We make security equipment and sell it through dealers, who install and service it on depots, campuses and business parks.
They now ask for an outdoor patrol robot on wheels that makes its rounds alone by day and night, shows the control room what it sees, and speaks to people.

1. Volume is 200 a year. Parts and assembly should cost no more than about 14,000 dollars each.
2. It runs for 7 hours on a full charge, then returns by itself to the dock we already sell. The dock supplies 48 V at up to 15 A through two sprung contacts, each 10 mm wide and 4 mm high, centred 183 and 223 mm above the ground. Each presses with 20 N. They stand 60 mm ahead of everything below them. The robot may arrive 40 mm off centre.
3. It is at most 600 mm wide, and turns round on a path 1.1 m wide.
4. It keeps up 1.5 m/s, climbs ramps of 12 degrees and crosses kerbs of 30 mm. It stays put on the ramp without power, yet one person can push it away when its battery is flat.
5. On patrol, a daylight and a thermal camera look out from at least 1.1 m above the ground, in any direction, from 30 degrees below level to 60 above. Parked, the whole robot fits under a roof 1.1 m high.
6. It shares paths with people. Whoever it drives into, forwards or backwards, meets something soft, and it stops before anything hard arrives. Nothing that moves on top may press a hand with more than 100 N. It has an emergency stop.
7. It speaks, listens, has a call button, and flashes red and blue to all sides.
8. It is protected to IP55 and works in full sun at 40 °C.
9. It weighs at most 110 kg.
10. A dealer's fitter reaches the electronics with hand tools, and changes a worn tyre without opening the drive.

## Design

**Turning in 1.1 m and still climbing a kerb**

The path width decides the drive. Steered front wheels on a 420 mm wheelbase, locked at 30 degrees, turn about a point 420/tan 30 = 727 mm from the centre line, so the circle is far wider than 1.1 m. Two driven wheels and castors turn on the spot, but a small castor stops dead at a 30 mm kerb. I take four fixed, driven wheels and turn by running the two sides against each other. That also saves a steering gear, which suits the price.

I plan for 97 kg, or 238 N a wheel, on 204 mm tyres. A 12 degree ramp asks 952 × sin 12 × 0.102 / 4 = 5 N m of each hub. At a 30 mm kerb, with all hubs pulling alike, each needs about 238 × tan 22.5 × 0.102 = 10 N m. The spot turn is worse: at friction 0.8 and a track of 380 mm, an evenly loaded wheel needs 0.8 × 238 × 420/566 × 0.102 = 14 N m. I estimate 19 for the most loaded one.

A direct-drive outer-rotor motor in each hub gives 10 N m rated and 28 peak, with no gearbox to seal. Turning on the spot is therefore a matter of seconds, never a steady duty. At 187 rpm the tyres run 2.0 m/s.

The hub turns on two 6203 bearings over a fixed hollow axle. Skidding sideways, a wheel bends it with 190 N × 102 mm + 238 N × 34 mm = 27.5 N m. At the arm, the thread's core of 14.2 mm with its 9 mm bore has a modulus of 236 mm³, so the plain stress is 117 MPa. The thread's notch, the nut's preload and the most loaded wheel come on top, so fatigue must be worked out and the 42CrMo4's heat treatment chosen. The axle, rim and covers are turned; the rim and covers are aluminium.

A power-off brake of 12 N m sits in every hub. Four hold 470 N at the ground, against 198 N on the ramp. A spring-return key releases them from a small battery of their own: 24 V × 0.6 Ah over 4 × 8 W lasts about 27 minutes.

On a rigid frame, uneven paving would lift a wheel and its share of the grip. So each wheel hangs on its own 12 mm steel arm, 185 mm long, with a coil-over. The spring, 4.5 mm wire with six active coils, has 21.7 N/mm. With the damper's lever of 148 mm that makes 21.7 × (148/185)² = 14 N/mm at the wheel. Travel is 20 mm up and 12 down. One arm plate serves all four corners.

**A tub for the battery**

The heavy things go low between the wheels. 160 W for 7 hours is 1,120 Wh, so I buy a LiFePO4 pack of 48 V and 24 Ah, 1,152 Wh, which also matches the dock. It lies in a steel tub 220 mm wide inside. A tube frame would need separate panels to keep spray out. Two bent halves of 3 mm sheet are floor, wall and mounting wing at once, laser-cut without tooling and welded along the keel.

Computer, router and wheel drives stand on an aluminium tray above the battery, on rubber mounts. Two filter fans move 40 m³/h. Some 75 W of losses and 70 W of sun warm that air by 145/13.4 = 11 K, less what the walls give off.

**Cameras higher than the parking roof**

A fixed mast with the cameras at 1.1 m would carry their sun shields to 1,165 mm, above the roof. A folding mast would lie across the lidar, which needs its free view. So the mast slides: an 85 mm square aluminium extrusion inside a 100 mm column. The camera axis stands at 1,223 mm and comes down by 305.

A Tr16 × 4 screw lifts it. The moving weight is 87 N and I estimate 44 N of drag, so at 35 % efficiency the screw needs 131 × 4/(2π × 0.35) = 240 N mm. The stepper gives 1,200. Two ball bearings carry the thrust. The lead angle of about 5 degrees holds the load without a brake only above a friction of 0.09, which greased bronze barely exceeds; if it creeps when shaken, the motor needs a brake.

Tying the nut to the mast would let the motor press a hand under the head with hundreds of newtons. The mast therefore only rests on the nut's carriage. Coming down, it can press with no more than its weight. A switch notices when it lags by 1 mm, and the lift goes back up.

Acetal glide screws, with spring plungers opposite, guide the mast, so the extrusions need no machining inside. The price is some shake. Braking leans the mast on the fixed screws, but when the robot pulls away hard the plungers give their last 0.3 mm, and over the 162 mm between the guides that becomes about 2 mm at the cameras.

Pan and tilt share one drive design: a NEMA 17 stepper, a stainless worm and a 40-tooth bronze wheel. 0.16 N m × 40 × 0.44 gives 2.8 N m. The camera part, 2.9 kg hung 5 mm off its axis, asks 0.14 N m plus the seals' friction. Each axis runs in two 6805 bearings. Each wheel slips at 5 N m, so someone who forces the head doesn't strip the teeth.

**Touching people and touching the dock**

Each end carries a hollow rubber switch edge that gives 25 mm ahead of its 6 mm steel plate. Both wrap round the corners to 279 mm from the centre line. A flatter edge would end at 244 and leave the shell, which reaches 268, bare at the corners. Lidar and ultrasonic sensors slow the robot to a creep of 0.2 m/s first. From there, 3 mm go in switching, 6 in 30 ms of response and 0.2²/(2 × 4.85) = 4 in braking: 13 mm. Down the 12 degree ramp the brakes leave (470 − 198)/97 = 2.8 m/s², and the stop takes 16 mm. From 0.3 m/s it would take 28 there, more than the rubber gives. A pressed edge bars only travel toward itself, so the robot can back off. The stop button cuts all seven drives and closes the brakes.

Two nickel-plated copper strips on the tail meet the dock. They lie 31 mm behind the rubber's face, within the contacts' 60 mm reach. Each is 114 by 14 mm, which allows 49 mm of sideways error. Diodes keep them dead away from the dock.

**A shell for 200 a year**

Injection tools for panels this large would weigh on every robot at this volume. Nose, sides, decks and tail are thermoformed from 3 mm ABS, routed and painted, and their faces lean so that they leave the tool. Plinth, collar, gutter and service box have sleeves, posts or spouts that forming can't give, so these smaller pieces are moulded, and so are the arch liners. Hatch and contact carrier are sintered nylon. The four strobe lenses share one mould in two colours.

The roof seam leaks by nature. A gutter under it, with a foam seal, drains through two hoses into the rear arches. Foam guards between frame and shell stop wheel spray.

**Cables, assembly and the dealer's bench**

Each wheel has one 7 mm lead through its axle, looped along the arm into the tub. A coiled cable rises inside the mast to a slip ring, and the camera leads twist inside the hollow tilt shaft. Lidar, computer, drives, cameras, batteries and switches are bought.

The frame is welded and coated, then gets its corners, lift, battery and tray. Panels follow, then rear deck, collar and head. Front deck and lidar come last, but for the hatch, so they come off first: unscrew the cap, take out four screws, lift the lidar and pull the deck off its pads. A dowel restores the lidar's alignment. The tyre's band is held by six M4 screws from outside. With the wheel hanging 12 mm lower, it passes the arch and the motor stays closed.

**Check**

- Cost: not costed; the parts list must be priced against the 14,000 dollars. Formed panels, fixed wheels, the repeated corners and the shared head drive serve it.
- 7 hours: missed as a patrol. The pack lasts 1,152/160 = 7.2 h from full to flat, but the robot turns home at 15 %, after 1,152 × 0.85/160 = 6.1 h. At 25 % it would be 5.4 h. It needs a 32 Ah pack: 1,536 × 0.85/160 = 8.2 h, or 7 h at 187 W. The parts' ratings alone add up to 133 W before driving and losses, so the draw must be measured before the pack is ordered. Built like the present one, that pack fills about 10.3 litres instead of 7.7, and damper bars, straps and cables stand close round it. Where they go has yet to be worked out.
- Dock: met sideways, 49 mm against 40. The height leaves only 5 mm either way for tyre wear and spring sag, so a wear limit or taller strips must be worked out.
- Width: met, 558 mm over the switch edges. Turning: met, a circle of about 0.92 m.
- Speed: met, 2.0 m/s. Ramp: met on torque. Kerb: within peak torque; grip is to be tested. Both are met on clearance with the springs at rest: the switch edges hang 70 mm up, and a ramp rises 203 × tan 12 = 43 mm under them before the wheels touch it. Front springs pressed home, with the rear ones let out, would lower the edges by 20 + 32 × 214/420 = 36 mm, to 34, and they would strike the ramp. Taller bump stops or higher edges must prevent that, and a hard stop at the ramp's foot is to be tested.
- Holding: met, 470 N against 198. Pushing: not shown. It needs charge in the brake battery, and one hand must hold the key. Turning the robot skids two tyres and takes 0.8 × 476 × 420/634 = 252 N at one end, so a release that frees both hands and a castor jack have yet to be designed.
- Cameras: met, 1,223 mm high and −45 to +90 degrees. Pan covers 354 degrees; the field of view fills the rest.
- Parked height: met, 983 mm level and 1,026 with the cameras turned down.
- Soft contact: missed where a leg leans over 4 degrees toward the robot, or 3 down the ramp, since the hard nose bulges 127 mm above the rubber and only 22 mm behind it, and the stop uses up 13 to 16 of these. Nose and tail need soft switch pads there. The rest is to be tested. Straight ahead, the nose lies 22 mm behind the rubber's face, and the stop takes 13 mm, or 16 down the ramp. From 0.3 m/s it would end less than 1 mm short of the nose on the level. At the corners the edges stand out 11 mm past the shell. Behind, the head turns forward before the robot backs up: turned aside and tilted up, its sun shields reach 428 mm back, past the rubber's face at 424. The flanks have no edge, so spot turns run only while no edge is pressed and the lidar and, in the mast's shadow, the rear ultrasonic sensors find room. The toe of a shoe can pass under the edges toward the tyres, 112 mm behind the rubber's face, so they are to be tested on shoes too.
- Hand force: met going down, 87 N under the mast. To be tested going up: the lift's motor could push with 600 N at its peak, so the head rises only when the robot has left its roof, and the driver caps the torque at (87 + 100) × 4/(2π × 0.45) = 265 N mm. That keeps the steady push on a hand to 100 N, even if the drag vanishes and the screw runs at 45 %. The lift itself needs about 240, so trials with a force gauge must show that it still rises. The head's motors press with 2.8/0.09 = 31 N at the pods' corners and with more nearer the axes, which is to be tested.
- Emergency stop and call button: met. Speaking and listening: fitted, but the speakers face down behind the side panels, so both are to be tested outdoors. Lights: met to front, rear and both sides, since red and blue lenses alternate round the collar. With one colour on each side, the left would see only red flashes and the right only blue. Straight off a corner, the second colour shows only edge-on; clear lenses with red and blue LEDs behind each must cure that.
- IP55: to be tested with dust and water jets.
- 40 °C in sun: to be tested. The bay reaches about 51 °C, and charging the battery there is the case to watch; the pack must be rated for it.
- Mass: to be weighed. The estimate is 97 kg, or 102 with the larger pack.
- Service: met; the lowered tyre's top, at 192 mm, clears the arch at 200.

The model below still lacks the larger pack and the other changes asked for here. The rules for creep, reversing, spot turns, the charge for turning home, and the lift's torque and place to rise are set, but still to be programmed. Release waits for all of these and for the sums and tests named above.

design.py (build123d, millimetres) builds the pieces and their assembly, and ends with product, the parts list, where each made piece names the folder of its shop programs. Its other words: bodies: what moves as one, the first standing still; joins: how the copies of a body hold; joints: a tree, each at 0 in the pose drawn; stops: copies that meet at the end of a range; loops: pins that close a linkage; couples: gears, screws, belts and cables; rolls: how it runs on the floor; springs: their two ends; cables: drawn only; order: each copy with the way it comes from, and how far; show: about six seconds of the product at work; along: threaded on before the wire is fixed; yearly: how many are made in a year; spec: the ratings, loads, sizes and flows of such a product; drives: what moves each axis; tools: tool points with their payload; unit: two parts of one bought reducer or screw. Part 1 of 5:

FILE: design.py
"""Outdoor security patrol robot: four sprung hub drives, a lifting mast and a pan-tilt camera head. X right, Y forward, Z up."""

import math
from functools import cache

from build123d import *


# Shell
SKIN, SEAM, BOND, PAINT, DRAFT = 3, 1, 0.2, 0.15, 1.1
SLOPE = math.tan(math.radians(DRAFT))
SHUT_OFF, COVE = 4, SKIN / 2  # in mouldings: the lean of edges along which the mould's halves shut, and the radius of inside corners
HULL = [(70, 247, 382), (140, 262, 396), (210, 268, 400), (280, 262, 392), (350, 250, 375), (420, 238, 352), (490, 226, 326)]  # height, half width, front
DECK = [(280, 262, 384, 402), (350, 250, 379, 391), (420, 238, 374, 381), (490, 226, 369, 374), (560, 214, 364, 369)]  # height, half width, front, back; the back lip leans in for draft
TAIL = [(70, 356, 364), (140, 381, 375), (210, 391, 376), (280, 385, 368), (350, 373, 357), (420, 361, 347), (490, 349, 339)]  # height, back of the bulge, back of the land round it
BULGE, BULGE_CORNER, BULGE_DRAFT = [(178, 20), (197, 220), (153, 398)], 26, [(-330, 12), (-400, -9)]
SIDE_BOW, NOSE_BOW, TAIL_BOW, BULGE_BOW, NOSE_CORNER, DECK_CORNERS = 2475, 1100, 1100, 3000, 75, (45, 14)
ROOF_Y, ROOF_Z, ROOF_CROWN, ROOF_BOWS, CREASE = -70, 500, 1050, (1300, 1800), 8
HUMP = [(440, 132, 176, 274, -235, 34), (511, 70, 72, 212, -135, 18)]  # height, half width in front and behind, front, back, corner
HUMP_Z, HUMP_BLEND = HUMP[1][0], 12
SILL_Z, ARCH_Z, ARCH_TOP, ARCH_FOOT, ARCH_RETURN = 82, 200, 83, 117, 22
NOSE_SEAM, WINDOW_SEAM = 340, 312  # the nose is a forming of its own
DECK_SEAM = -167  # runs straight down the cheeks
GUTTER = dict(half=210, back=-182, front=-121, shelf=155, trough=(-168.5, -146), wall=2.5)  # under the roof's seam
SEAM_STRIP, SEAM_STRIP_Y, SEAM_PAD = (396, 8, 8), -160.5, (135, -132)  # the foam seal in the gutter, and the pads that hold the front deck on it
SPOUT, SPOUT_AT, DRAIN_HOSE, DRAIN_AT = (7, 4, 13), (203, SEAM_STRIP_Y, 454), 9, (232, -185)  # outside, bore and length; the hose and where it passes the foam
TAIL_RIM, TAIL_TOP = -338, 424
SIDE_END = [(-349, SILL_Z), (-361, 145), (-363, 215), (-355, 285), (-350, 329)]
BELT = [(-244, 330), (-88, 411), (-33, 409), (177, 366), (290, 332), (NOSE_SEAM, 303)]
EAVES = [(-244, 331), (-96, 408), (-45, 433), (-30, 433), (157, 425), (335, 403), (400, 402)]
LIP = [(214, 320), (198, 410), (110, 417)]
GRIN = [(148, 238), (190, 278), (222, 303), (260, 303)]
PANE = [(TAIL_RIM + 1, 318), (-241, 318), (-86, 398), (-33, 397), (177, 354), (WINDOW_SEAM, 306), (WINDOW_SEAM, 411), (157, 432), (-45, 439), (-329, 432), (TAIL_RIM + 1, 405)]  # its rear half laps the seams of the deck's cheek
SCREEN = [(152, 226), (198, 268), (232, 291), (270, 291), (270, 407), (165, 407), (60, 416)]
GRIN_CORNER = 11
NOSE_PANEL, NOSE_PANEL_H, NOSE_PANEL_CORNER, NOSE_PANEL_RAMP = [(92, 140), (66, 222)], 2, 12, [(378, 55), (403, -8)]
HEADLAMP = [(50, 239), (147, 239), (186, 276), (177, 285), (140, 256), (58, 254)]
SONAR_X, SONAR_Z, SONAR_HOLE = 154, (200, 219), 20
DOME_Z, DOME_HOLE, MICROPHONE_Z, LEAD_HOLE = 298, 44, 208, 7
DOME_D, DOME_H = 48, 9  # the dome's tip stays behind the switch edge when that is pressed right in
SIDE_LAMP, SIDE_LAMP_Z, TAIL_LAMP, TAIL_LAMP_Z = (126, 13), 238, (76, 9), 442
HATCH, HATCH_Z, HATCH_RELIEF = (164, 88), 319, 0.5
WELL, WELL_DROP, HATCH_POST = (168, 90), 3, 6.5  # the well's mouth backs only the hatch's top edge
TAMPER, TAMPER_POST, LANYARD_Z, LANYARD_HOLE, WELL_DRAIN = (0, 31), 12, -6, (-72, -32), (74, -45)  # the hatch switch's magnet on a post that also takes the lanyard; holes in the well's floor
TAIL_SCREW = (208, 312)
DECK_PAD, DECK_PAD_X, DECK_PAD_Y = (20, 28, 5.7), 205, (250, -110, -290)  # hold the decks' edges down
STRIP, STRIP_Z, STRIP_STUDS = (114, 14, 10), (183, 223), 40
LUG_L, LUG_BARREL, LUG_SLOT = 15, 5.6, (30, 12)  # from the terminal screw to the barrel's end; reach and width of the lug's room in the carrier
BUTTONS = [(229, 19.2, 26), (322, 25.2, 42)]  # Y, hole and bezel of the call button and the power button
GUARD_Z, GUARD_T, GUARD_SQUEEZE, GUARD_PLAN = 290, 6, 2, dict(half=259.7, front=389, land=365.7, back=382.6, bulge=175)  # foam between frame and shell
LAMP_LEAD, SONAR_LEAD, HEADLAMP_LEAD, MICROPHONE_LEAD, TAIL_LEAD = (229, 232), (70, 338), (96, 350), (12, 335), (110, -334)  # where cables pass the foam
LIDAR_Y, LIDAR_D, LIDAR_BASE, LIDAR_HOOD, PEDESTAL_H, PEDESTAL_PCD, LIDAR_PCD = 104, 100, 24, 72, 8, 114, 76
LIDAR_DOWEL, LIDAR_SEAL, PEDESTAL_SEAL, CAP_STUD = (23, 23), (90, 3, 1.5), (124, 3, 1.5), (38, 1.2, 5)  # grooves for 2 mm O-rings; plate and length of the cap's stud

# Frame
PLATE, FLOOR_Z, WING_Z, TUB_X, WING_X, TUB_Y = 3, 80, 300, 110, 222, 325
END_X, END_FLANGE, SILL_BAR = 196, 358, (470, 70, 4)
BATTERY, BATTERY_Z, STRAP_Y, STRAP_X, STRAP_PAD = (170, 290, 156), 132, 80, 99, 3.5
TRAY, TRAY_Y, TRAY_Z = (280, 468), 62, 312
ISOLATORS = [(x, y) for x in (-128, 128) for y in (-150, 20, 270)]
STAND_W, STAND_FEET = 104, [(x, LIDAR_Y + y) for x in (-180, 180) for y in (-32, 32)]
SPEAKER_X, SPEAKER_PCD = 181, 74
BRACKETS = {"Side bracket": (38, 10), "Nose bracket": (60, 13.5), "End bracket": (40, 9), "Deck bracket": (55, -22), "Sill bracket": (22, -13), "Chin bracket": (36, -12), "Tail bracket": (18, -10)}  # reach, lean
BRACKET_T, BRACKET_W, END_BRACKET_W, BRACKET_LEG = 2, 30, 16, 26
BUMPER, BUMPER_Z, BUMPER_T, BUMPER_ARM_X, BUMPER_BOLT_Y = [(252, 330), (221, 394)], 83, 6, 120, 345
BUMPER_BEND, EDGE_H, EDGE_REACH, EDGE_LAPS = 110, 25, 30, (4, 14)  # the hollow rubber ahead of the steel, and its laps over and under the plate
STRAP_SLOT, STRAP_SLOT_AT = (36, 12), (158, 375)  # for towing and lifting straps
FAN, FAN_BOLTS, FAN_HOLE, FAN_X, FAN_Z, VENT_HOLE, VENT_X, VENT_Y = (80, 35), 71.5, 76, -64, 182, 63.4, 166, -250
# Bought electrics: length, width, height, fins, screws, places (x, y, z, turn), sockets (along, across)
UNITS = {
    "Computer": (204, 124, 56, 9, 4, [(0, 72, TRAY_Z + PLATE, 0)], (11, 1)),
    "Wheel drive": (150, 97, 31, 6, 4, [(s * 54, -92, TRAY_Z + PLATE, -s * 90) for s in (-1, 1)], (8, 1)),
    "Router": (116, 80, 28, 0, 2, [(-70, 228, TRAY_Z + PLATE, -90)], (5, 1)),
    "Converter 24 V": (110, 58, 32, 4, 2, [(-172, -105, WING_Z, -90)], (7, 1)),
    "Converter 12 V": (110, 58, 32, 4, 2, [(172, -105, WING_Z, 90)], (4, 1)),
    "Amplifier": (84, 38, 24, 2, 2, [(168, 240, WING_Z, 90)], (4, 1)),
    "Contactor": (80, 44, 60, 0, 2, [(-52, 285, FLOOR_Z + PLATE, 0)], (4, 2)),
    "Charge relay": (64, 34, 36, 0, 2, [(48, 215, FLOOR_Z + PLATE, 0)], (3, 2)),
    "Fuse block": (84, 44, 30, 0, 2, [(-172, 240, WING_Z, 90)], (3, 2)),
    "Safety relay": (96, 36, 70, 0, 2, [(50, 285, FLOOR_Z + PLATE, 0)], (5, 2)),
    "Charge diode": (64, 34, 24, 2, 2, [(-30, 215, FLOOR_Z + PLATE, 180)], (3, 1)),
    "Branch fuses": (100, 32, 26, 0, 2, [(122, -65, TRAY_Z + PLATE, 90)], (4, 2)),
    "Brake battery": (100, 32, 48, 0, 2, [(-122, -65, TRAY_Z + PLATE, -90)], (2, 1)),
}
CHASSIS_BOARD, CHASSIS_BOARD_AT, HEAD_BOARD, STROBE_BOARD, PCB, STANDOFF_H = (130, 100), (48, 228), (92, 38), (48, 22), 1.6, 10
CHASSIS_PLUGS = {name: (15 * (k - 3), y) for y, row in (
    (-42, ("CAN", "lift switches", "strobes", "computer", "tail lamp", "rear sonars", "supply")),
    (42, ("left lamps", "buttons", "headlamps", "safety relay", "front sonars", "charge relay", "right lamps"))) for k, name in enumerate(row)}
HEAD_PLUGS = {"tilt motor": (-27, -13), "pan motor": (-27, 13), "home switches": (-10, 13), "thermal camera": (8, 13), "daylight camera": (26, 13), "slip ring": (22, -13)}

# Wheels and suspension
TYRE_D, TYRE_W, AXLE_Y, WHEEL_X = 204, 60, 210, 159
AXLE_Z = TYRE_D / 2
RIM_D, RIM_BORE, HUB_PCD, HUB_W, BAND_D = 154, 138, 146, 62, 160
SHIM = 0.5  # nominal; each shim is picked to measure, in steps of 0.05
PIVOT_Y, PIVOT_Z, PIVOT_D, ARM_X, ARM_T, ARM_SWING = 25, 106, 15, 150, 12, (-3.6, 6.2)
DAMPER_X, DAMPER_LOW, DAMPER_HIGH, SPRING_SEAT = 136, (172, 135), (165, 272), 26
SPRING = dict(wire=4.5, outer=36, active_coils=6, preload=11)
MOTOR_LEAD, WHEEL_CABLE, AXLE_BORE, ELBOW = (308, 190), 7, 9, (22, 7)  # where a wheel's lead enters the tub; reach and height of its angled plug
AXLE_FLATS, KEY, KEY_SEAT, KEY_TOP, BAR_THREAD = 14, (6, 6, 14), 7.5, 13.8, 16
JOURNAL = 16.99  # g6: the inner rings stand still under their load and slide on; only the turning outer rings are pressed, and the 6203-2RS have C3 clearance
AXLE = [(AXLE_BORE / 2, -27), (8, -27), (8, -2.5), (JOURNAL / 2, -2.5), (JOURNAL / 2, 19), (11.02, 19), (11.02, 31), (12, 31), (12, 43), (JOURNAL / 2, 43), (JOURNAL / 2, 55), (0, 55), (0, 43.6), (AXLE_BORE / 2, 42)]
AXLE_SPACER = [(8.55, -3), (11, -3), (11, 7), (8.55, 7)]  # clamped between the swing arm and the bearing; the shaft seal runs on it
RIM = [(RIM_BORE / 2, 5), (RIM_D / 2, 5), (RIM_D / 2, 57), (RIM_BORE / 2, 57)]
BAND = [(RIM_D / 2 + 0.1, 1), (BAND_D / 2, 1), (BAND_D / 2, HUB_W + 3), (66, HUB_W + 3), (66, HUB_W), (RIM_D / 2 + 0.1, HUB_W)]
SEAL_GROOVE = [(68.95, 6.5), (67.4, 6.5), (67.4, 9.3), (68.95, 9.3)]  # for a 2 mm O-ring cord
DISC_Z, ENCODER, ENCODER_R, ENCODER_SEAT, ENCODER_SCREWS = 14, (12, 30, 6), 33, 1, [(0, -11), (0, 11)]  # the disc's shoulder; the read head, its track and the depth of its pocket
WIRE_WAY, WIRE_WAY_R, PHASE_R = (10, 5), 19, 37  # width and depth of the carrier's channels, which the brake covers; where they begin, and where the phases leave
INNER_COVER = [(16, 0), (76.8, 0), (76.8, 5), (68.95, 5), *SEAL_GROOVE, (68.95, 11), (28, 11), (28, DISC_Z), (25, DISC_Z), (25, 17), (19.99, 17), (19.99, 7 - SHIM), (16, 7 - SHIM)]
OUTER_COVER = [(0, 57), (15, 57), (15, 55), (19.99, 55), (19.99, 43), (25, 43), (25, 51), (68.95, 51), *[(r, HUB_W - z) for r, z in SEAL_GROOVE[::-1]], (68.95, 57), (76.8, 57), (76.8, HUB_W), (64, HUB_W), (58, 65), (18, 65), (15, 68), (0, 68)]
CARRIER = [(11, 21), (47.97, 21), (47.97, 43), (43, 43), (43, 31), (11, 31)]
PIVOT_BOSS = [(PIVOT_D / 2, -9), (11.9, -9), (11.9, 0), (17, 0), (17, 9), (PIVOT_D / 2, 9)]
PIVOT_SHAFT = [(0, -157.2), (7.48, -157.2), (7.48, 157.2), (0, 157.2)]
ARM_BOSS = [(8.5, -26.9), (15, -26.9), (15, -6), (13.9, -6), (13.9, 6), (8.5, 6)]
DAMPER_BAR = [(0, -128), (9, -128), (9, 128), (0, 128)]

# Mast
MAST_Y, MAST_W, MAST_WALL, MAST_TOP, MAST_PORT, LIFT = -233, 85, 3, 1102, 36, (-305, 4)
COLUMN_W, COLUMN_WALL, COLUMN_Z, PISTON_Z, PISTON_H, LEAD = 100, 3, (245, 769), 600, 25, 4
FOOT, FOOT_BOLTS, NEMA23, NUT_PCD, MAST_CABLE, FOOT_CABLE = (160, 116, 8), (136, 80), 47.14, 38, (0, 33), (0, -41)
FOOT_Z, GUIDE_FLANGE, GUIDE_W, MAST_CORNER = COLUMN_Z[0] - FOOT[2], 15, 126, 5
COLUMN_PORTS, COLUMN_CORNER, GUIDE_BORE = 90, 16, (7.5, 7.5)  # the column's screw ports, its inside corner, and the counterbores of the top guide's screws
GUIDE_PLAY, SLIDER_PLAY, GLIDE_X, GLIDE_Z, GLIDE_GAP, MAST_COAT = 2, 2, 24, 6, 0.02, 0.07  # only acetal glides and plungers touch the tubes, on a film of grease
CARRIAGE_H, FLOAT, FLOAT_SWITCH = 10, LIFT[1] - LIFT[0], (30, 0)  # the mast only rests on the nut's carriage, which can sink from under it by the whole stroke
WIPER, WIPER_SEAT, WIPER_GRIP = (108, 1, 9), 0.8, 0.6  # width, thickness, corner
LIP_ROOM = (95, 2.5, 10)  # width, depth and corner of the room in which the wiper's lip bends
BELL = [(19.1, -62), (37, -62), (37, 0), (17.95, 0), (17.95, 6), (13.99, 6), (13.99, -2), (12, -2), (12, -10), (13.99, -10), (13.99, -18), (19.1, -18)]  # takes a NEMA 23 pilot
SCREW_SPACER = [(6.05, -10), (8.4, -10), (8.4, -2), (6.05, -2)]  # between the inner rings, as long as the bell's land within 0.03: the nut's 12 N m pass by the balls
PLINTH = [(462, 172, 16), (494, 143, 12), (520, 131, 9), (682, 116, 8)]  # height, width, corner
PLINTH_FRONT, PLINTH_RAKE, SLEEVE_TOP = 58, 5, 756
COLLAR_SPACER, COLLAR_SPACER_HOLE = (3.2, 5, 0, 7), 5.2  # screwed tight on the column, four steel spacers peg the sleeves of plinth and collar
COLLAR, LID_T = [(682, 166, 34), (712, 214, 46), (782, 217, 46)], 6  # height, width, corner cut
LID_Z = COLUMN_Z[1] + GUIDE_FLANGE
LEAN = (COLLAR[2][1] - COLLAR[1][1]) / 2 / (COLLAR[2][0] - COLLAR[1][0])
COLLAR_EYE_Z, COLLAR_EYE, LID_SCREWS, STROBE, STROBE_SEAT = 746, 19, [(x, y) for x in (-55, 55) for y in (-55, 55)], (56, 694, 745), (93, 726)
LENS_GATE = (97.5, 0, 698)  # the tip of a pip inside a strobe lens, which keeps the stub of its gate off the collar
STOP_Z, STOP_HOLE, REAR_SIGN, FRONT_SIGN, FRONT_SIGN_Z = 554, 22.3, (108, 136, 2), (152, 110, 3), 567
STOP_CUP_H, STOP_CUP_HOLE = 10, 32  # lifts the stop switch's body and plug clear of the column
STOP_CUP = [(STOP_HOLE / 2, STOP_CUP_H - 2), (14.4, STOP_CUP_H - 2), (14.4, -SKIN), (15.8, -SKIN), (15.8, REAR_SIGN[2]), (18, REAR_SIGN[2]), (17, STOP_CUP_H), (STOP_HOLE / 2, STOP_CUP_H)]

# Head
TILT_Z, PAN, PAN_RANGE, TILT_RANGE = 1223, -24, 177, (-45, 90)
FLANGE, FLANGE_BOLTS, BASE_W, BASE_CORNER, BASE_H, BASE_FLOOR = (120, 8, 8), 100, 92, 10, 49, 10
HOUSING, HOUSING_WALL, HOUSING_FLOOR, CHEEK_T, HOUSING_PORTS, GASKET = (118, 124, 126), 4, 8, 10, (112, 114), 0.8
POD, POD_X, POD_Y, POD_WALL, POD_PORTS, CAP_T, POD_WINDOW = (90, 134, 110), 108, -5, 3, (78, 98), 6, 56
SHIELD, SHIELD_Y, SHIELD_SCREWS, SHIELD_SCREW_Z, SHIELD_T = (166, 156, 65, 17), -10, 32, 34, 1.5  # outside X, length, top, lower edge
MODULE, TEETH, WORM_D, FACE, BACKLASH = 1, 40, 12, 8, 0.05
CENTRES, WORM_LEAD, LEAD_ANGLE = (MODULE * TEETH + WORM_D) / 2, math.pi * MODULE, math.degrees(math.atan(MODULE / WORM_D))
WORM_SEAT, BASE_SEAL = 16.02, (62, 3, 1.5)  # a bonded 625 bearing; diameter, width and depth of the groove for a 60 x 2 O-ring
NEMA17, MOTOR_FACE, POST_Y, BLOCK_T, PAN_PCD, SPINDLE_PCD, POD_PCD = 31, -28, 17, 6, 56, 32, 52
CHEEK_X = HOUSING[0] / 2 - CHEEK_T
CHEEK_DOWELS, CHEEK_HOLE, V_RING_W, V_RING_ROOM = [(-40, -59), (40, -59)], 27, 6, 35  # counterface hole and fitted width of a V-25A ring
DOWEL_SLOT, DOWEL_DEPTH = (5, 3), 6  # a cheek takes one dowel in a hole and the other in a slot along their line
WORM = [(2.5, -21.5), (7, -21.5), (7, -13), (4.5, -13), (4.5, -9), (7, -6.5), (7, 6.5), (4, 9.5), (4, 17), (2.485, 17), (2.485, 23), (0, 23), (0, -7), (2.5, -7)]  # both ends of the thread are chamfered to below its root
WHEEL_BLANK = [(12.5, -14), (16.5, -14), (16.5, -FACE / 2), (21, -FACE / 2), (21, FACE / 2), (12.5, FACE / 2)]
HOME_CAM, CAM_LOW, CAM_SCREW_Z = [(12.5, -23), (14, -23), (14, -22), (18, -22), (18, -14), (12.5, -14)], 15, -18
DOG_ANGLE, DOG_R, DOG_ROOM = 70, 24, 12  # the tilt cam's pin meets a stop pin 2 degrees past each end of the range
CLUTCH_GROOVE = [(12.49, -36), (11.75, -36), (11.75, -26), (12.49, -26)]  # for a 25 x 10 tolerance ring
CLIP_GROOVE = [(12.49, -22), (11.95, -22), (11.95, -20.7), (12.49, -20.7)]  # DIN 471, 25 x 1.2
SPINDLE = [(6.5, -107), (9.98, -107), (9.98, -103), (20, -103), (20, -95), (14, -95), (14, -92), (12.49, -92), *CLUTCH_GROOVE, *CLIP_GROOVE, (12.49, -18.5), (6.5, -18.5)]
PAN_HUB = [(18.49, -92), (23, -92), (23, -69), (33, -69), (33, -63), (22.97, -63), (22.97, -49), (18.49, -49), (18.49, -56), (17, -56), (17, -85), (18.49, -85)]
POD_SEAL, SHAFT_SEAL_X = (41, 3, 1.5), 69  # grooves for 2 mm O-rings, in the pod hub's flange and on the shaft inside the hub
SHAFT_GROOVES = [[(12.49, x - 1.4), (10.95, x - 1.4), (10.95, x + 1.4), (12.49, x + 1.4)] for x in (-SHAFT_SEAL_X, SHAFT_SEAL_X)]
TILT_SHAFT = [(8, -80), (12.49, -80), *SHAFT_GROOVES[0], *CLUTCH_GROOVE, *CLIP_GROOVE, (12.49, 44), (14, 44), (14, CHEEK_X), (12.49, CHEEK_X), *SHAFT_GROOVES[1], (12.49, 80), (8, 80)]
TILT_FLATS, FLAT_DEPTH, CABLE_WINDOW = (-76, CAM_SCREW_Z - CENTRES, 76), 1, (10, 12)
POD_HUB = [(12.5, -1), (V_RING_ROOM / 2 - 0.05, -1), (V_RING_ROOM / 2 - 0.05, 0), (30, 0), (30, 6), (18, 6), (18, 15), (12.5, 15)]
PEDESTAL = [(15, -7), (24.8, -7), (24.8, 0), (65, 0), (65, 4), (62, PEDESTAL_H), (15, PEDESTAL_H)]
LIDAR_CAP = [(0, 0), (73, 0), (73, 3), (66, 8), (52, 12), (34, 14), (0, 14)]

PITCH = {3: 0.5, 4: 0.7, 5: 0.8, 6: 1, 8: 1.25}
CLEAR = {3: 3.4, 4: 4.5, 5: 5.5, 6: 6.6, 8: 9}
CLINCH = {4: 5.4, 5: 6.4, 6: 8.7}  # holes for self-clinching nuts
BEARINGS = {"6203": (17, 40, 12, 24.4), "6805": (25, 37, 7, 28.8), "6001": (12, 28, 8, 17.1), "625": (5, 16, 5, 8.5)}
PRESS = 0.02  # on the diameter of a bearing seat
BELOW, ABOVE = (Align.CENTER, Align.CENTER, Align.MAX), (Align.CENTER, Align.CENTER, Align.MIN)


# Features that many pieces share

def at(origin, way=(0, 0, 1), across=None):
    """A place whose Z points along way."""
    return Location(Plane(origin, x_dir=across or ((0, 1, 0) if abs(Vector(way).normalized().X) > 0.9 else (1, 0, 0)), z_dir=way))


def up(z):
    return at((0, 0, z))


def down(z):
    return at((0, 0, z), (0, 0, -1))


def grid(a, b):
    return [(x * a / 2, y * b / 2) for x in (-1, 1) for y in (-1, 1)]


def circle_of(d, count, start=0):
    return [(d / 2 * math.cos(t), d / 2 * math.sin(t)) for t in (math.radians(start + k * 360 / count) for k in range(count))]


def spread(place, spots):
    return [place * Pos(*spot) for spot in spots]


def holes(places, d, depth, sink=0):
    """Holes that go down from each place; sink is the diameter of a 90 degree countersink."""
    with Locations(*places):
        Cylinder(d / 2, depth, align=BELOW, mode=Mode.SUBTRACT)
        if sink:
            Cone(d / 2, sink / 2, (sink - d) / 2, align=BELOW, mode=Mode.SUBTRACT)


def sunk(places, size, depth):
    """Holes for ISO 10642 screws."""
    holes(places, CLEAR[size], depth, 2.25 * size)


def tapped(places, size, depth):
    """Blind threads, drilled three pitches deeper."""
    holes(places, size, depth)
    holes(places, size - PITCH[size], depth + 3 * PITCH[size])


def edged(profile, size=0.4):
    """A turned profile (radius, z) with a lead-in chamfer on each square outside corner."""
    out = []
    for a, b, c in zip(profile[-1:] + profile, profile, profile[1:] + profile[:1]):
        u, v = Vector(b) - Vector(a), Vector(c) - Vector(b)
        if b[0] > 0 and u.cross(v).Z > 0 and abs(u.dot(v)) < 1e-6 and min(u.length, v.length) > 3 * size:
            out += [(p.X, p.Y) for p in (Vector(b) - u.normalized() * size, Vector(b) + v.normalized() * size)]
        else:
            out.append(b)
    return out


def outline(points, radius=0, plane=Plane.XY):
    with BuildSketch(plane) as sketch:
        with BuildLine():
            Polyline(*points, close=True)
        make_face()
        if radius:
            fillet(sketch.vertices(), radius)
    return sketch.sketch


def rounded(length, width, radius):
    with BuildSketch() as sketch:
        RectangleRounded(length, width, radius)
    return sketch.sketch


def lathe(profile, size=0.4):
    return outline(edged(profile, size) if size else profile, plane=Plane.XZ)


def make_turned(profile, size=0.4):
    with BuildPart() as part:
        revolve(lathe(profile, size))
    return part.part


def make_ring(bore, outside, z0, z1, size=0):
    return make_turned([(bore / 2, z0), (outside / 2, z0), (outside / 2, z1), (bore / 2, z1)], size)


def seal_groove(d, width, depth):
    return make_ring(d - width, d + width, 0, depth)


def folded(plane, line, t, radius):
    """The section of a bent sheet: line is one face, and the metal lies to its left."""
    line = [Vector(p) for p in line]
    lefts = [Vector(0, 0, 1).cross(b - a).normalized() for a, b in zip(line, line[1:])]
    other = [p + (m + n) * (t / (1 + m.dot(n))) for p, m, n in zip(line, lefts[:1] + lefts, lefts + lefts[-1:])]
    with BuildSketch(plane) as sketch:
        Polygon(*line, *other[::-1], align=None)
        for p, q, m, n in zip(line[1:], other[1:], lefts, lefts[1:]):
            for corner, r in zip((q, p) if m.cross(n).Z > 0 else (p, q), (radius, radius + t)):
                fillet(sketch.vertices().sort_by_distance(corner)[0], r)
    return sketch.sketch


def inside_corners(shape):
    """The edges at which two faces meet in a hollow angle."""
    sides = {}
    for face in shape.faces():
        for edge in face.edges():
            sides.setdefault(edge, []).append(face.normal_at(edge @ 0.5))
    return [edge for edge, (a, *b) in sides.items() if b and a.get_angle(b[0]) > 20 and shape.is_inside(edge @ 0.5 + (a - b[0]).normalized() * 0.2)]


def both_ways(half):
    return [*half, *[(-x, z) for x, z in half[::-1]]]


def make_plate(length, width, t, radius, openings=()):
    """A flat plate on Z = 0; openings are (spots, diameter)."""
    with BuildPart() as part:
        with BuildSketch():
            RectangleRounded(length, width, radius)
        extrude(amount=t)
        for spots, d in openings:
            holes(spread(up(t), spots), d, t)
    return part.part


def ported(width, height, wall, corner, ports, size, floor=None):
    """An extruded hollow section with a screw port in each corner."""
    with BuildSketch() as sketch:
        RectangleRounded(width, height, corner)
        with Locations((0, ((floor or wall) - wall) / 2)):
            Rectangle(width - 2 * wall, height - wall - (floor or wall), mode=Mode.SUBTRACT)
        with GridLocations(*ports, 2, 2):
            RectangleRounded(width - ports[0] - 2, height - ports[1] - 2, 2)
        fillet([v for v in sketch.vertices() if sum(e.geom_type == GeomType.LINE for e in sketch.edges() if v in e.vertices()) == 2], 0.8)
        with GridLocations(*ports, 2, 2):
            Circle((size - PITCH[size]) / 2, mode=Mode.SUBTRACT)
    return sketch.sketch


# The shell's surfaces

def plan(z, half, front, back, corners, inset):
    """The body seen from above at one height: four bows with round corners, drawn in by inset."""
    with BuildSketch(Plane.XY.offset(z)) as sketch:
        Rectangle(1000, 1000)
        for angle, reach, bow in ((0, half, SIDE_BOW), (180, half, SIDE_BOW), (90, front, NOSE_BOW), (270, back, TAIL_BOW)):
            with PolarLocations(bow - reach, 1, angle + 180):
                Circle(bow - inset, mode=Mode.INTERSECT)
        for way, radius in zip((1, -1), corners):
            fillet([v for v in sketch.vertices() if v.Y * way > 0], radius - inset)
    return sketch.sketch


@cache
def hull(inset=0):
    with BuildPart() as part:
        loft([plan(*row, 460, (NOSE_CORNER, 40), inset) for row in HULL])
    return part.part


def nose(inset=0):
    """The hull, with the low raised panel between the sonars."""
    corners = lambda grow: both_ways([(x + grow, z + s * grow) for (x, z), s in zip(NOSE_PANEL, SIDES)])
    with BuildPart() as part:
        loft([outline(corners(grow), NOSE_PANEL_CORNER + grow, Plane.XZ.offset(inset - y)) for y, grow in NOSE_PANEL_RAMP], ruled=True)
        add(hull(inset - NOSE_PANEL_H), mode=Mode.INTERSECT)
        add(hull(inset))
    return part.part


def roof(inset):
    """All that lies under the deck's crown."""
    hub = ROOF_Z - ROOF_CROWN
    with BuildPart() as part:
        with BuildSketch(Plane.YZ):
            with BuildLine():
                ends = [CenterArc((ROOF_Y, ROOF_Z - bow), bow - inset, 90, -way * math.degrees(math.asin(520 / bow))) @ 1 for way, bow in zip((1, -1), ROOF_BOWS)]
                Polyline(ends[0], (ends[0].X, hub + 500), (ends[1].X, hub + 500), ends[1])
            make_face()
        revolve(axis=Axis((0, 0, hub), (0, 1, 0)), revolution_arc=60)
    return part.part.rotate(Axis((0, 0, hub), (0, 1, 0)), -30)


def hump(inset):
    """The spine that carries the lidar."""
    with BuildPart() as part:
        loft([outline(both_ways([(rear - inset / 2, back + inset / 2), (fore - inset / 2, front - inset / 2)]), corner - inset / 2, Plane.XY.offset(z - inset)) for z, fore, rear, front, back, corner in HUMP], ruled=True)
        fillet(part.edges().group_by(Axis.Z)[-1], HUMP_BLEND - inset)
    return part.part


@cache
def deck(inset=0, spine=False):
    with BuildPart() as part:
        if spine:
            add(deck(inset))
            add(hump(inset))
            fillet([e for e in part.edges(Select.NEW) if abs(e.center().X) < 170], HUMP_BLEND + inset)
        else:
            loft([plan(*row, DECK_CORNERS, inset) for row in DECK])
            add(roof(inset), mode=Mode.INTERSECT)
            fillet([e for e in part.edges() if e.bounding_box().min.Z > 380 and (e.center().X ** 2 + e.center().Y ** 2) > 150 ** 2], CREASE - inset)
    return part.part


def tail_plan(z, half, back, corner, inset):
    """The tail seen from above: one bow between two flanges that lie just inside the side panels."""
    with BuildSketch(Plane.XY.offset(z)) as sketch:
        with Locations((0, TAIL_RIM - 10)):
            Rectangle(700, 200)
        for angle, reach, bow in ((0, half, SIDE_BOW), (180, half, SIDE_BOW), (270, back, BULGE_BOW)):
            with PolarLocations(bow - reach, 1, angle + 180):
                Circle(bow - inset, mode=Mode.INTERSECT)
        fillet(sketch.vertices().group_by(Axis.Y)[0], corner - inset)
    return sketch.sketch


def bulge(inset):
    with BuildPart() as face:
        loft([tail_plan(z, 290, back, 10, inset) for z, back, _ in TAIL])
    with BuildPart() as part:
        loft([outline(both_ways([(x + grow - 1.04 * inset, z + (grow - 1.04 * inset) * (z > BULGE[1][1])) for x, z in BULGE]), BULGE_CORNER + grow - 1.04 * inset, Plane.XZ.offset(-y)) for y, grow in BULGE_DRAFT], ruled=True)
        add(face.part, mode=Mode.INTERSECT)
        crown = part.faces().sort_by(Axis.Y)[0]
        fillet([e for e in crown.edges() if e.bounding_box().max.Z > HULL[0][0] + 1], 7 - inset)
    return part.part


@cache
def tail(inset=0):
    with BuildPart() as part:
        loft([tail_plan(z, half - SKIN - 2 * SEAM, land, 11, inset) for (z, half, _), (_, _, land) in zip(HULL, TAIL)])
        add(bulge(inset))
    return part.part


def from_side(points, radius=0, x0=-300, x1=300):
    """A prism across the robot, from an outline (y, z)."""
    with BuildPart() as part:
        extrude(outline(points, radius, Plane.YZ.offset(x0)), x1 - x0, dir=(1, 0, 0))
    return part.part


def from_front(points, y0, y1, radius=0):
    """A prism along the robot, from an outline (x, z)."""
    with BuildPart() as part:
        extrude(outline(points, radius, Plane.XZ.offset(-y0)), y1 - y0, dir=(0, 1, 0))
    return part.part


def window(size, z, grow=0):
    """The corners of a centred opening."""
    return both_ways([(size[0] / 2 + grow, z - size[1] / 2 - grow), (size[0] / 2 + grow, z + size[1] / 2 + grow)])


def on_skin(body, start, way, gap=0):
    """Where a ray from outside meets a surface: Z is the normal there and X is level."""
    point, normal = min(body.find_intersection_points(Axis(start, way)), key=lambda hit: (hit[0] - Vector(start)).length)
    normal = normal * (-1 if normal.dot(Vector(way)) > 0 else 1)
    return at(point + normal * gap, normal, (Vector(0, 0, 1) if abs(normal.Z) < 0.7 else Vector(0, 1, 0)).cross(normal))


def on_side(body, side, y, z, gap=0):
    return on_skin(body, (side * 400, y, z), (-side, 0, 0), gap)


def on_end(body, end, x, z, gap=0):
    return on_skin(body, (x, end * 500, z), (0, -end, 0), gap)


def on_top(body, x, y, gap=0):
    return on_skin(body, (x, y, 700), (0, 0, -1), gap)


def pierce(places, d):
    """Holes through a panel, square to its surface."""
    holes([place * Pos(Z=4) for place in places], d, 12)


def arch_outline(y, grow, x):
    lean = (ARCH_FOOT - ARCH_TOP) / (ARCH_Z - SILL_Z)
    foot, top = ARCH_FOOT + 30 * lean + grow, ARCH_TOP + grow * (1 - lean)
    return outline([(y - foot, SILL_Z - 30), (y - top, ARCH_Z + grow), (y + top, ARCH_Z + grow), (y + foot, SILL_Z - 30)], 10 + grow, Plane.YZ.offset(x))


def arch(y, grow=0):
    with BuildPart() as part:
        extrude(arch_outline(y, grow, -300), 600, dir=(1, 0, 0))
    return part.part


def bracket_place(kind, skin, z):
    """A bonded bracket stands at height z with its leg against the place skin."""
    reach, lean = BRACKETS[kind]
    normal = Plane(skin).z_dir
    out = Vector(normal.X, normal.Y).normalized()
    foot = skin.position - out * (reach - (skin.position.Z - z) * math.tan(math.radians(lean)) + BOND)
    return at((round(foot.X, 1), round(foot.Y, 1), z), across=out)


def deck_bracket_place(side, y):
    """Its flat is bonded inside a side window, and its leg lies one pad under the roof."""
    top = Plane(on_top(deck(SKIN), side * DECK_PAD_X, y, -DECK_PAD[2]))
    wall = Plane(on_side(hull(2 * SKIN + BOND), side, y, top.origin.Z - 45, -BOND))
    rise = (top.z_dir - wall.z_dir * top.z_dir.dot(wall.z_dir)).normalized()
    return at(wall.origin + rise * ((top.origin - wall.origin).dot(top.z_dir) / rise.dot(top.z_dir) - BRACKETS["Deck bracket"][0]), -wall.z_dir, rise)


def on_leg(kind, along):
    """A place on the outer face of a bracket's leg."""
    reach, lean = BRACKETS[kind]
    return Pos(reach, 0, 0) * Rot(Y=90 - lean) * Pos(-along, 0, 0)


SIDES = (-1, 1)
LEG_MID = 15
NOSE_SONARS = [on_end(hull(), 1, s * SONAR_X, SONAR_Z[0], BOND) for s in SIDES]
TAIL_SONARS = [on_end(tail(), -1, s * SONAR_X, SONAR_Z[1], BOND) for s in SIDES]
SIDE_LAMPS = [on_side(hull(), s, y, SIDE_LAMP_Z, BOND) for s in SIDES for y in (AXLE_Y, -AXLE_Y)]
TAIL_LAMP_AT = on_end(deck(), -1, 0, TAIL_LAMP_Z, BOND)
DOME_AT = on_end(hull(SKIN + BOND), 1, 0, DOME_Z, -0.1)
MICROPHONE_AT = on_end(hull(SKIN - NOSE_PANEL_H), 1, 0, MICROPHONE_Z, -BOND)
BUTTON_AT = [on_top(body, 0, row[0]) for body, row in zip((hump(0), deck()), BUTTONS)]
BUTTON_BACKS = [on_skin(body, place.position, -Plane(place).z_dir, -sag) for body, place, sag in zip((hump(SKIN), deck(SKIN)), BUTTON_AT, (0, 0.07))]
BRACKET_AT = {
    "Side bracket": [bracket_place("Side bracket", on_side(hull(SKIN), s, y, WING_Z + LEG_MID), WING_Z) for s in SIDES for y in (-150, 200)],
    "Deck bracket": [deck_bracket_place(s, y) for s in SIDES for y in DECK_PAD_Y],
    "Nose bracket": [bracket_place("Nose bracket", on_end(hull(2 * SKIN + BOND), 1, s * 138, WING_Z + LEG_MID), WING_Z) for s in SIDES],
    "End bracket": [bracket_place("End bracket", on_end(tail(SKIN), -1, s * TAIL_SCREW[0], TAIL_SCREW[1]), WING_Z) for s in SIDES],
    "Sill bracket": [bracket_place("Sill bracket", on_side(hull(SKIN), s, 0, FLOOR_Z + LEG_MID), FLOOR_Z) for s in SIDES],
    "Tail bracket": [bracket_place("Tail bracket", on_end(tail(SKIN), -1, s * 60.5, FLOOR_Z + PLATE + LEG_MID), FLOOR_Z + PLATE) for s in SIDES],
    "Chin bracket": [bracket_place("Chin bracket", on_end(hull(SKIN), 1, s * 62, FLOOR_Z + PLATE + LEG_MID), FLOOR_Z + PLATE) for s in SIDES],
}
SERVICE = on_end(tail(), -1, 0, HATCH_Z)
SERVICE_DEPTH, SERVICE_PARTS, MAGNET_X = 30, [(-38, 8), (38, 8), (1, 8)], 68
TAMPER_AT, LANYARD_EYE = SERVICE * Pos(*TAMPER, -TAMPER_POST), at((TAMPER[0] - 7, TAMPER[1], LANYARD_Z), (1, 0, 0))
TAIL_NUT = on_leg("End bracket", TAIL_SCREW[1] - WING_Z)
TAIL_SCREWS = [place * TAIL_NUT * up(BOND + SKIN + PAINT) for place in BRACKET_AT["End bracket"]]
CONTACT_Y = -TAIL[2][1] - 2
LUG_MOUTH = at((LUG_L, 0, LUG_BARREL / 2 + 0.2), (1, 0, 0))
HEADLAMP_LEADS = [on_end(hull(SKIN), 1, s * 100, 247) for s in SIDES]


# Shell pieces

@cache
def make_side_right():
    with BuildPart() as part:
        add(hull())
        add(hull(SKIN), mode=Mode.SUBTRACT)
        add(from_side([*SIDE_END, *BELT, (NOSE_SEAM, SILL_Z)], x0=100), mode=Mode.INTERSECT)
        add([arch(AXLE_Y), arch(-AXLE_Y)], mode=Mode.SUBTRACT)
        pierce(SIDE_LAMPS[2:], LEAD_HOLE)
    return part.part


def other_hand(piece):
    with BuildPart() as part:
        add(mirror(piece, Plane.YZ, mode=Mode.PRIVATE))
    return part.part


def make_side_left():
    return other_hand(make_side_right())


def make_nose():
    with BuildPart() as part:
        add(nose())
        add(nose(SKIN), mode=Mode.SUBTRACT)
        add(from_front(both_ways([(260, SILL_Z), *GRIN[::-1]]), NOSE_SEAM + 0.4, 420, GRIN_CORNER), mode=Mode.INTERSECT)
        pierce(NOSE_SONARS, SONAR_HOLE)
        pierce([MICROPHONE_AT * Pos(Z=SKIN)], 5)
    return part.part


def make_front_window():
    with BuildPart() as part:
        add(hull(SKIN + BOND))
        add(hull(2 * SKIN + BOND), mode=Mode.SUBTRACT)
        add(from_front(both_ways(SCREEN), WINDOW_SEAM + 0.4, 420, GRIN_CORNER), mode=Mode.INTERSECT)
        holes([at((0, 420, DOME_Z), (0, 1, 0))], DOME_HOLE + 4, 60)
        pierce(HEADLAMP_LEADS, LEAD_HOLE)
    return part.part


@cache
def make_side_window_right():
    with BuildPart() as part:
        add(hull(SKIN + BOND))
        add(hull(2 * SKIN + BOND), mode=Mode.SUBTRACT)
        add(from_side(PANE, x0=100), mode=Mode.INTERSECT)
    return part.part


def make_side_window_left():
    return other_hand(make_side_window_right())


def above_eaves():
    return from_side([(-420, EAVES[0][1]), *EAVES, (EAVES[-1][0], 600), (-420, 600)])


def make_front_deck():
    with BuildPart() as part:
        add(deck(0, True))
        add(deck(SKIN, True), mode=Mode.SUBTRACT)
        add(above_eaves(), mode=Mode.INTERSECT)
        split(bisect_by=Plane.XZ.offset(-DECK_SEAM - SEAM / 2), keep=Keep.BOTTOM)
        top = Pos(0, LIDAR_Y, HUMP_Z)
        pierce([top], 50)
        pierce([top * Pos(*LIDAR_DOWEL)], CLEAR[4])
        pierce(spread(top, circle_of(PEDESTAL_PCD, 4, 45)), CLEAR[4])
        for place, (_, hole, _) in zip(BUTTON_AT, BUTTONS):
            pierce([place], hole)
    return part.part


def mast_opening():
    with BuildSketch(Plane.XY.offset(450)) as sketch:
        with Locations((0, MAST_Y - 0.5)):
            RectangleRounded(COLUMN_W + 10, COLUMN_W + 15, 7)
    return sketch.sketch


def make_rear_deck():
    with BuildPart() as part:
        add(deck())
        add(deck(SKIN), mode=Mode.SUBTRACT)
        add(above_eaves(), mode=Mode.INTERSECT)
        split(bisect_by=Plane.XZ.offset(-DECK_SEAM + SEAM / 2), keep=Keep.TOP)
        add(from_front(both_ways(LIP), -420, -300, 8), mode=Mode.SUBTRACT)
        extrude(mast_opening(), 70, mode=Mode.SUBTRACT)
        pierce([TAIL_LAMP_AT], LEAD_HOLE)
    return part.part


def make_tail():
    with BuildPart() as part:
        add(tail())
        add(tail(SKIN), mode=Mode.SUBTRACT)
        add(from_front(both_ways([(260, SILL_Z), (260, TAIL_TOP)]), -420, TAIL_RIM), mode=Mode.INTERSECT)
        add(from_front(window(HATCH, HATCH_Z, SEAM), -420, -330, 7), mode=Mode.SUBTRACT)
        add([from_front(window(STRIP, z, 1), -420, -330, 3.2) for z in STRIP_Z], mode=Mode.SUBTRACT)
        pierce(TAIL_SONARS, SONAR_HOLE)
        pierce(TAIL_SCREWS, CLEAR[4])
    return part.part


def under_roof(y, depth):
    """A point (y, z) on the centre line, this far beneath the deck's skin near its seam."""
    return y, ROOF_Z - ROOF_BOWS[1] + math.sqrt((ROOF_BOWS[1] - SKIN - depth) ** 2 - (y - ROOF_Y) ** 2)


def across_roof(section, half, lean=0, corner=0):
    """A section of (y, depth) carried along the roof's crown to half on each side; its ends lean in toward the floor."""
    crown = Axis((0, 0, ROOF_Z - ROOF_CROWN), (0, 1, 0))
    with BuildPart() as part:
        revolve(outline([under_roof(*point) for point in section], corner, Plane.YZ).rotate(crown, -20), crown, 40)
        add(from_front(both_ways([(half + lean * z, ROOF_Z - 25 + z) for z in (-100, 100)]), -300, 0), mode=Mode.INTERSECT)
    return part.part


def gutter_top(inset=0):
    """From the bonding flange over the trough and its front lip, down to the shelf for the pads."""
    fore, wall = GUTTER["trough"][1], GUTTER["wall"]
    return [(GUTTER["back"], BOND + inset), (DECK_SEAM, BOND + inset), (fore + wall - inset, 1 + inset), (fore + wall + 0.3 - inset, DECK_PAD[2] + inset), (GUTTER["front"], DECK_PAD[2] + inset)]


def gutter_trough(grow=0):
    (rear, fore), floor = GUTTER["trough"], DECK_PAD[2] + grow
    return across_roof([(rear - 0.3 - grow, -1), (fore + 0.3 + grow, -1), (fore + grow, floor), (rear - grow, floor)], GUTTER["half"] - GUTTER["wall"] + grow, SLOPE, 1)


SPOUTS = [Pos(s * SPOUT_AT[0], *SPOUT_AT[1:]) for s in SIDES]


def make_seam_gutter():
    """Bonded under the rear deck, it laps the seam. What enters the seam or passes the seal runs off the crown to a spout at each end.."""
    half, back, front, shelf, (rear, fore), wall = GUTTER.values()
    under, mast = DECK_PAD[2] + wall, mast_opening().bounding_box().max
    with BuildPart() as part:
        add(across_roof([*gutter_top(), (front, under), (rear - wall, under), (rear - wall - 0.3, BOND + wall), (back, BOND + wall)], half, SLOPE))
        extrude(outline(both_ways([(mast.X, mast.Y), (mast.X + 4, back - 1), (half + 5, back - 1), (half + 5, fore + 2 * wall), (shelf, front + 1)])), ROOF_Z, dir=(0, 0, 1), mode=Mode.INTERSECT)
        with Locations(*SPOUTS):
            Cone(SPOUT[0] / 2, SPOUT[0] / 2 + SPOUT[2] * SLOPE, SPOUT[2], align=ABOVE)
            Cone(SPOUT[1] / 2, SPOUT[1] / 2 + 2 * SPOUT[2] * SLOPE, 2 * SPOUT[2], align=ABOVE, mode=Mode.SUBTRACT)
        add(gutter_trough(), mode=Mode.SUBTRACT)
    return part.part


def make_seam_strip():
    """Stands on the gutter's floor."""
    length, width, height = SEAM_STRIP
    return across_roof([(SEAM_STRIP_Y + y, DECK_PAD[2] - z) for y, z in both_ways([(width / 2, 0), (width / 2, height)])], length / 2)


@cache
def make_shoulder_strip_right():
    """Backs the upright part of the seam, from the gutter's end down to the side window's lap.."""
    with BuildPart() as part:
        add(deck(SKIN - 0.5))
        add(deck(SKIN + 2.5), mode=Mode.SUBTRACT)
        add(from_side([(DECK_SEAM + y, z) for y, z in ((-8, 420), (8, 420), (8, 520), (-8, 520))], x0=GUTTER["half"]), mode=Mode.INTERSECT)
        add(from_side(PANE), mode=Mode.SUBTRACT)
    return part.part


def make_brow_seal():
    """On the front window's edge, as the deck squeezes it."""
    with BuildPart() as part:
        add(hull(SKIN + BOND))
        add(hull(2 * SKIN + BOND), mode=Mode.SUBTRACT)
        add(from_front(both_ways([(260, 400), (260, 440)]), WINDOW_SEAM + 0.4, 420), mode=Mode.INTERSECT)
        add(from_front(both_ways(SCREEN), 300, 430, GRIN_CORNER), mode=Mode.SUBTRACT)
        add(roof(SKIN), mode=Mode.INTERSECT)
    return part.part


def make_guard(shape, keep, leads, hose=None):
    """Foam that is bonded to a panel and presses on the frame, against spray from the wheels."""
    with BuildPart() as part:
        extrude(shape & keep, GUARD_T, dir=(0, 0, 1))
        if leads:
            holes(spread(up(GUARD_T), leads), 3.2, GUARD_T)
        if hose:
            holes([up(GUARD_T) * Pos(*hose)], DRAIN_HOSE, GUARD_T)
    return part.part


def make_lip_guard():
    """Bonded inside the rear deck's lip."""
    middle = TAIL_TOP - GUARD_SQUEEZE + GUARD_T / 2
    shape = section(deck(SKIN), Plane.XY.offset(middle)).moved(Pos(Z=-middle))
    return make_guard(shape, outline(both_ways([(300, TAIL_RIM + 5), (300, -400)])), [])


def guard_plan(inset):
    return plan(0, GUARD_PLAN["half"], GUARD_PLAN["front"], 460, (NOSE_CORNER, 40), inset)


def make_side_guard():
    edge = WING_X - GUARD_SQUEEZE
    return make_guard(guard_plan(SKIN), outline([(edge, TAIL_RIM + 1), (300, TAIL_RIM + 1), (300, WINDOW_SEAM), (edge, WINDOW_SEAM)]), [LAMP_LEAD], DRAIN_AT)

def make_nose_guard():
    back = TUB_Y + PLATE - GUARD_SQUEEZE
    keep = outline(both_ways([(END_X, back), (END_X, back - PLATE), (WING_X, back - PLATE), (WING_X, WINDOW_SEAM + 0.4), (300, WINDOW_SEAM + 0.4), (300, 400), (21, 400), (21, 363), (2, 363), (2, 342)]))
    return make_guard(guard_plan(2 * SKIN + BOND), keep, [MICROPHONE_LEAD, *both_ways([SONAR_LEAD, HEADLAMP_LEAD])])


def make_tail_guard():
    front, edge = GUARD_SQUEEZE - TUB_Y - PLATE, WING_X - GUARD_SQUEEZE
    land = tail_plan(0, GUARD_PLAN["half"] - SKIN - 2 * SEAM, GUARD_PLAN["land"], 11, SKIN)
    bay = tail_plan(0, 290, GUARD_PLAN["back"], 10, SKIN) & Rectangle(2 * GUARD_PLAN["bulge"], 800)
    keep = outline(both_ways([(END_X, front), (END_X, front + PLATE), (edge, front + PLATE), (edge, TAIL_RIM), (300, TAIL_RIM), (300, -400), *[(WELL[0] / 2 + x, y) for x, y in ((12, -400), (12, -371), (SKIN, -371), (SKIN, -352))]]))
    return make_guard(land + bay, keep, [TAIL_LEAD])


def drafted_arch(y, grow):
    """The right-hand arch, narrowing inward from the sill."""
    with BuildPart() as part:
        loft([arch_outline(y, grow + (x - HULL[0][1]) * SLOPE, x) for x in (150, 300)])
    return part.part


def above_sill():
    """The liners' ends rise inward from the sill."""
    foot = [(x, SILL_Z + (HULL[0][1] - x) * math.tan(math.radians(SHUT_OFF))) for x in (100, 290)]
    return from_front([*foot, (290, 300), (100, 300)], -400, 400)


@cache
def arch_liner(y):
    """The return inside a right-hand arch, with a flange that is bonded to the panel."""
    with BuildPart() as flange:
        add(arch(y, 9))
        add(hull(SKIN + BOND + 2), mode=Mode.SUBTRACT)
    with BuildPart() as part:
        add(drafted_arch(y, 2.5))
        add(hull(ARCH_RETURN), mode=Mode.SUBTRACT)
        add(flange.part)
        add(above_sill(), mode=Mode.INTERSECT)
        add(drafted_arch(y, 0), mode=Mode.SUBTRACT)
        add(hull(SKIN + BOND), mode=Mode.INTERSECT)
        fillet(inside_corners(part.part), COVE)
    return part.part


def make_liner_front_right():
    return arch_liner(AXLE_Y)


def make_liner_rear_right():
    return arch_liner(-AXLE_Y)


def make_liner_front_left():
    return other_hand(arch_liner(AXLE_Y))


def make_liner_rear_left():
    return other_hand(arch_liner(-AXLE_Y))


def headlamp_strip(grow, inset):
    """The room of the LED strip behind the right diffuser."""
    with BuildPart() as part:
        add(from_front([(62 - grow, 243 - grow), (140 + grow, 243 - grow), (140 + grow, 251 + grow), (62 - grow, 251 + grow)], 350, 420))
        add(hull(inset), mode=Mode.INTERSECT)
    return part.part


@cache
def make_diffuser_right():
    with BuildPart() as part:
        add(from_front(HEADLAMP, 330, 420, 3))
        add(hull(-1), mode=Mode.INTERSECT)
        add(hull(SKIN), mode=Mode.SUBTRACT)
        add(headlamp_strip(0.5, 1), mode=Mode.SUBTRACT)
    return part.part


def make_diffuser_left():
    return other_hand(make_diffuser_right())


@cache
def make_headlamp_right():
    with BuildPart() as part:
        add(headlamp_strip(0, 1.5))
        add(hull(SKIN), mode=Mode.SUBTRACT)
    return part.part


def make_hatch():
    """A flush lid, with two magnets on posts behind it; a push of 7 N on its lower edge tips it about the posts, and its top edge stands out 10.
    It then hangs on a steel lanyard, and its third magnet has left the hatch switch, which raises an alarm."""
    posts = [(s * MAGNET_X, 0) for s in SIDES]
    with BuildPart() as part:
        with Locations(*spread(SERVICE * up(-HATCH_POST), posts)):
            Cylinder(8, HATCH_POST + 2, align=ABOVE)
        with Locations(TAMPER_AT):
            Cylinder(7, TAMPER_POST + 2, align=ABOVE)
        with BuildPart():
            add(from_front(window((HATCH[0], HATCH[1] - HATCH_RELIEF), HATCH_Z + HATCH_RELIEF / 2), -420, -330, 6))
            add(tail(SKIN), mode=Mode.SUBTRACT)
        add(tail(), mode=Mode.INTERSECT)
        holes([*spread(SERVICE * down(-HATCH_POST), posts), TAMPER_AT * down(0)], 10.2, 3)
        holes([SERVICE * LANYARD_EYE * up(16)], 2, 18)
    return part.part


def service_well(inset):
    with BuildPart() as part:
        with BuildSketch(Plane.XY.offset(4)):
            with Locations((0, -WELL_DROP)):
                RectangleRounded(*[size + 2 * (SKIN - inset) for size in WELL], 8 - inset)
        extrude(amount=inset - SERVICE_DEPTH - 4, taper=DRAFT)
        fillet(part.edges().group_by(Axis.Z)[0], COVE + SKIN - inset)
    return part.part


def make_service_box():
    """The well behind the hatch, for the main switch, the brake release and the hand charging socket, all sealed in its floor. Rain leaves by two holes at its lowest edge, under the tail's foam.."""
    posts = [(s * MAGNET_X, 0) for s in SIDES]
    with BuildPart() as part:
        with BuildSketch():
            with Locations((0, -WELL_DROP)):
                RectangleRounded(WELL[0] + 22, WELL[1] + 22, 12)
        extrude(amount=-15)
        add(SERVICE.inverse() * tail(SKIN + BOND + 2.5), mode=Mode.SUBTRACT)
        add(service_well(0))
        add(SERVICE.inverse() * tail(SKIN + BOND), mode=Mode.INTERSECT)
        add(service_well(SKIN), mode=Mode.SUBTRACT)
        with Locations(*spread(up(-HATCH_POST), posts)):
            Cone(8.4, 8, SERVICE_DEPTH - HATCH_POST - 2, align=BELOW)
        fillet(inside_corners(part.part), COVE)
        with Locations(*spread(up(-SERVICE_DEPTH), posts)):
            Cone(5.6, 5.2, SERVICE_DEPTH - HATCH_POST - 5.5, align=ABOVE, mode=Mode.SUBTRACT)
        holes(spread(up(-HATCH_POST), posts), 10.2, 3)
        holes(spread(up(SKIN - SERVICE_DEPTH), SERVICE_PARTS), STOP_HOLE, SKIN)
        holes(spread(up(SKIN + COVE - SERVICE_DEPTH), both_ways([WELL_DRAIN])), 4, SKIN + COVE)
        holes(spread(up(SKIN - SERVICE_DEPTH), [LANYARD_HOLE]), 2, SKIN)
    return part.part
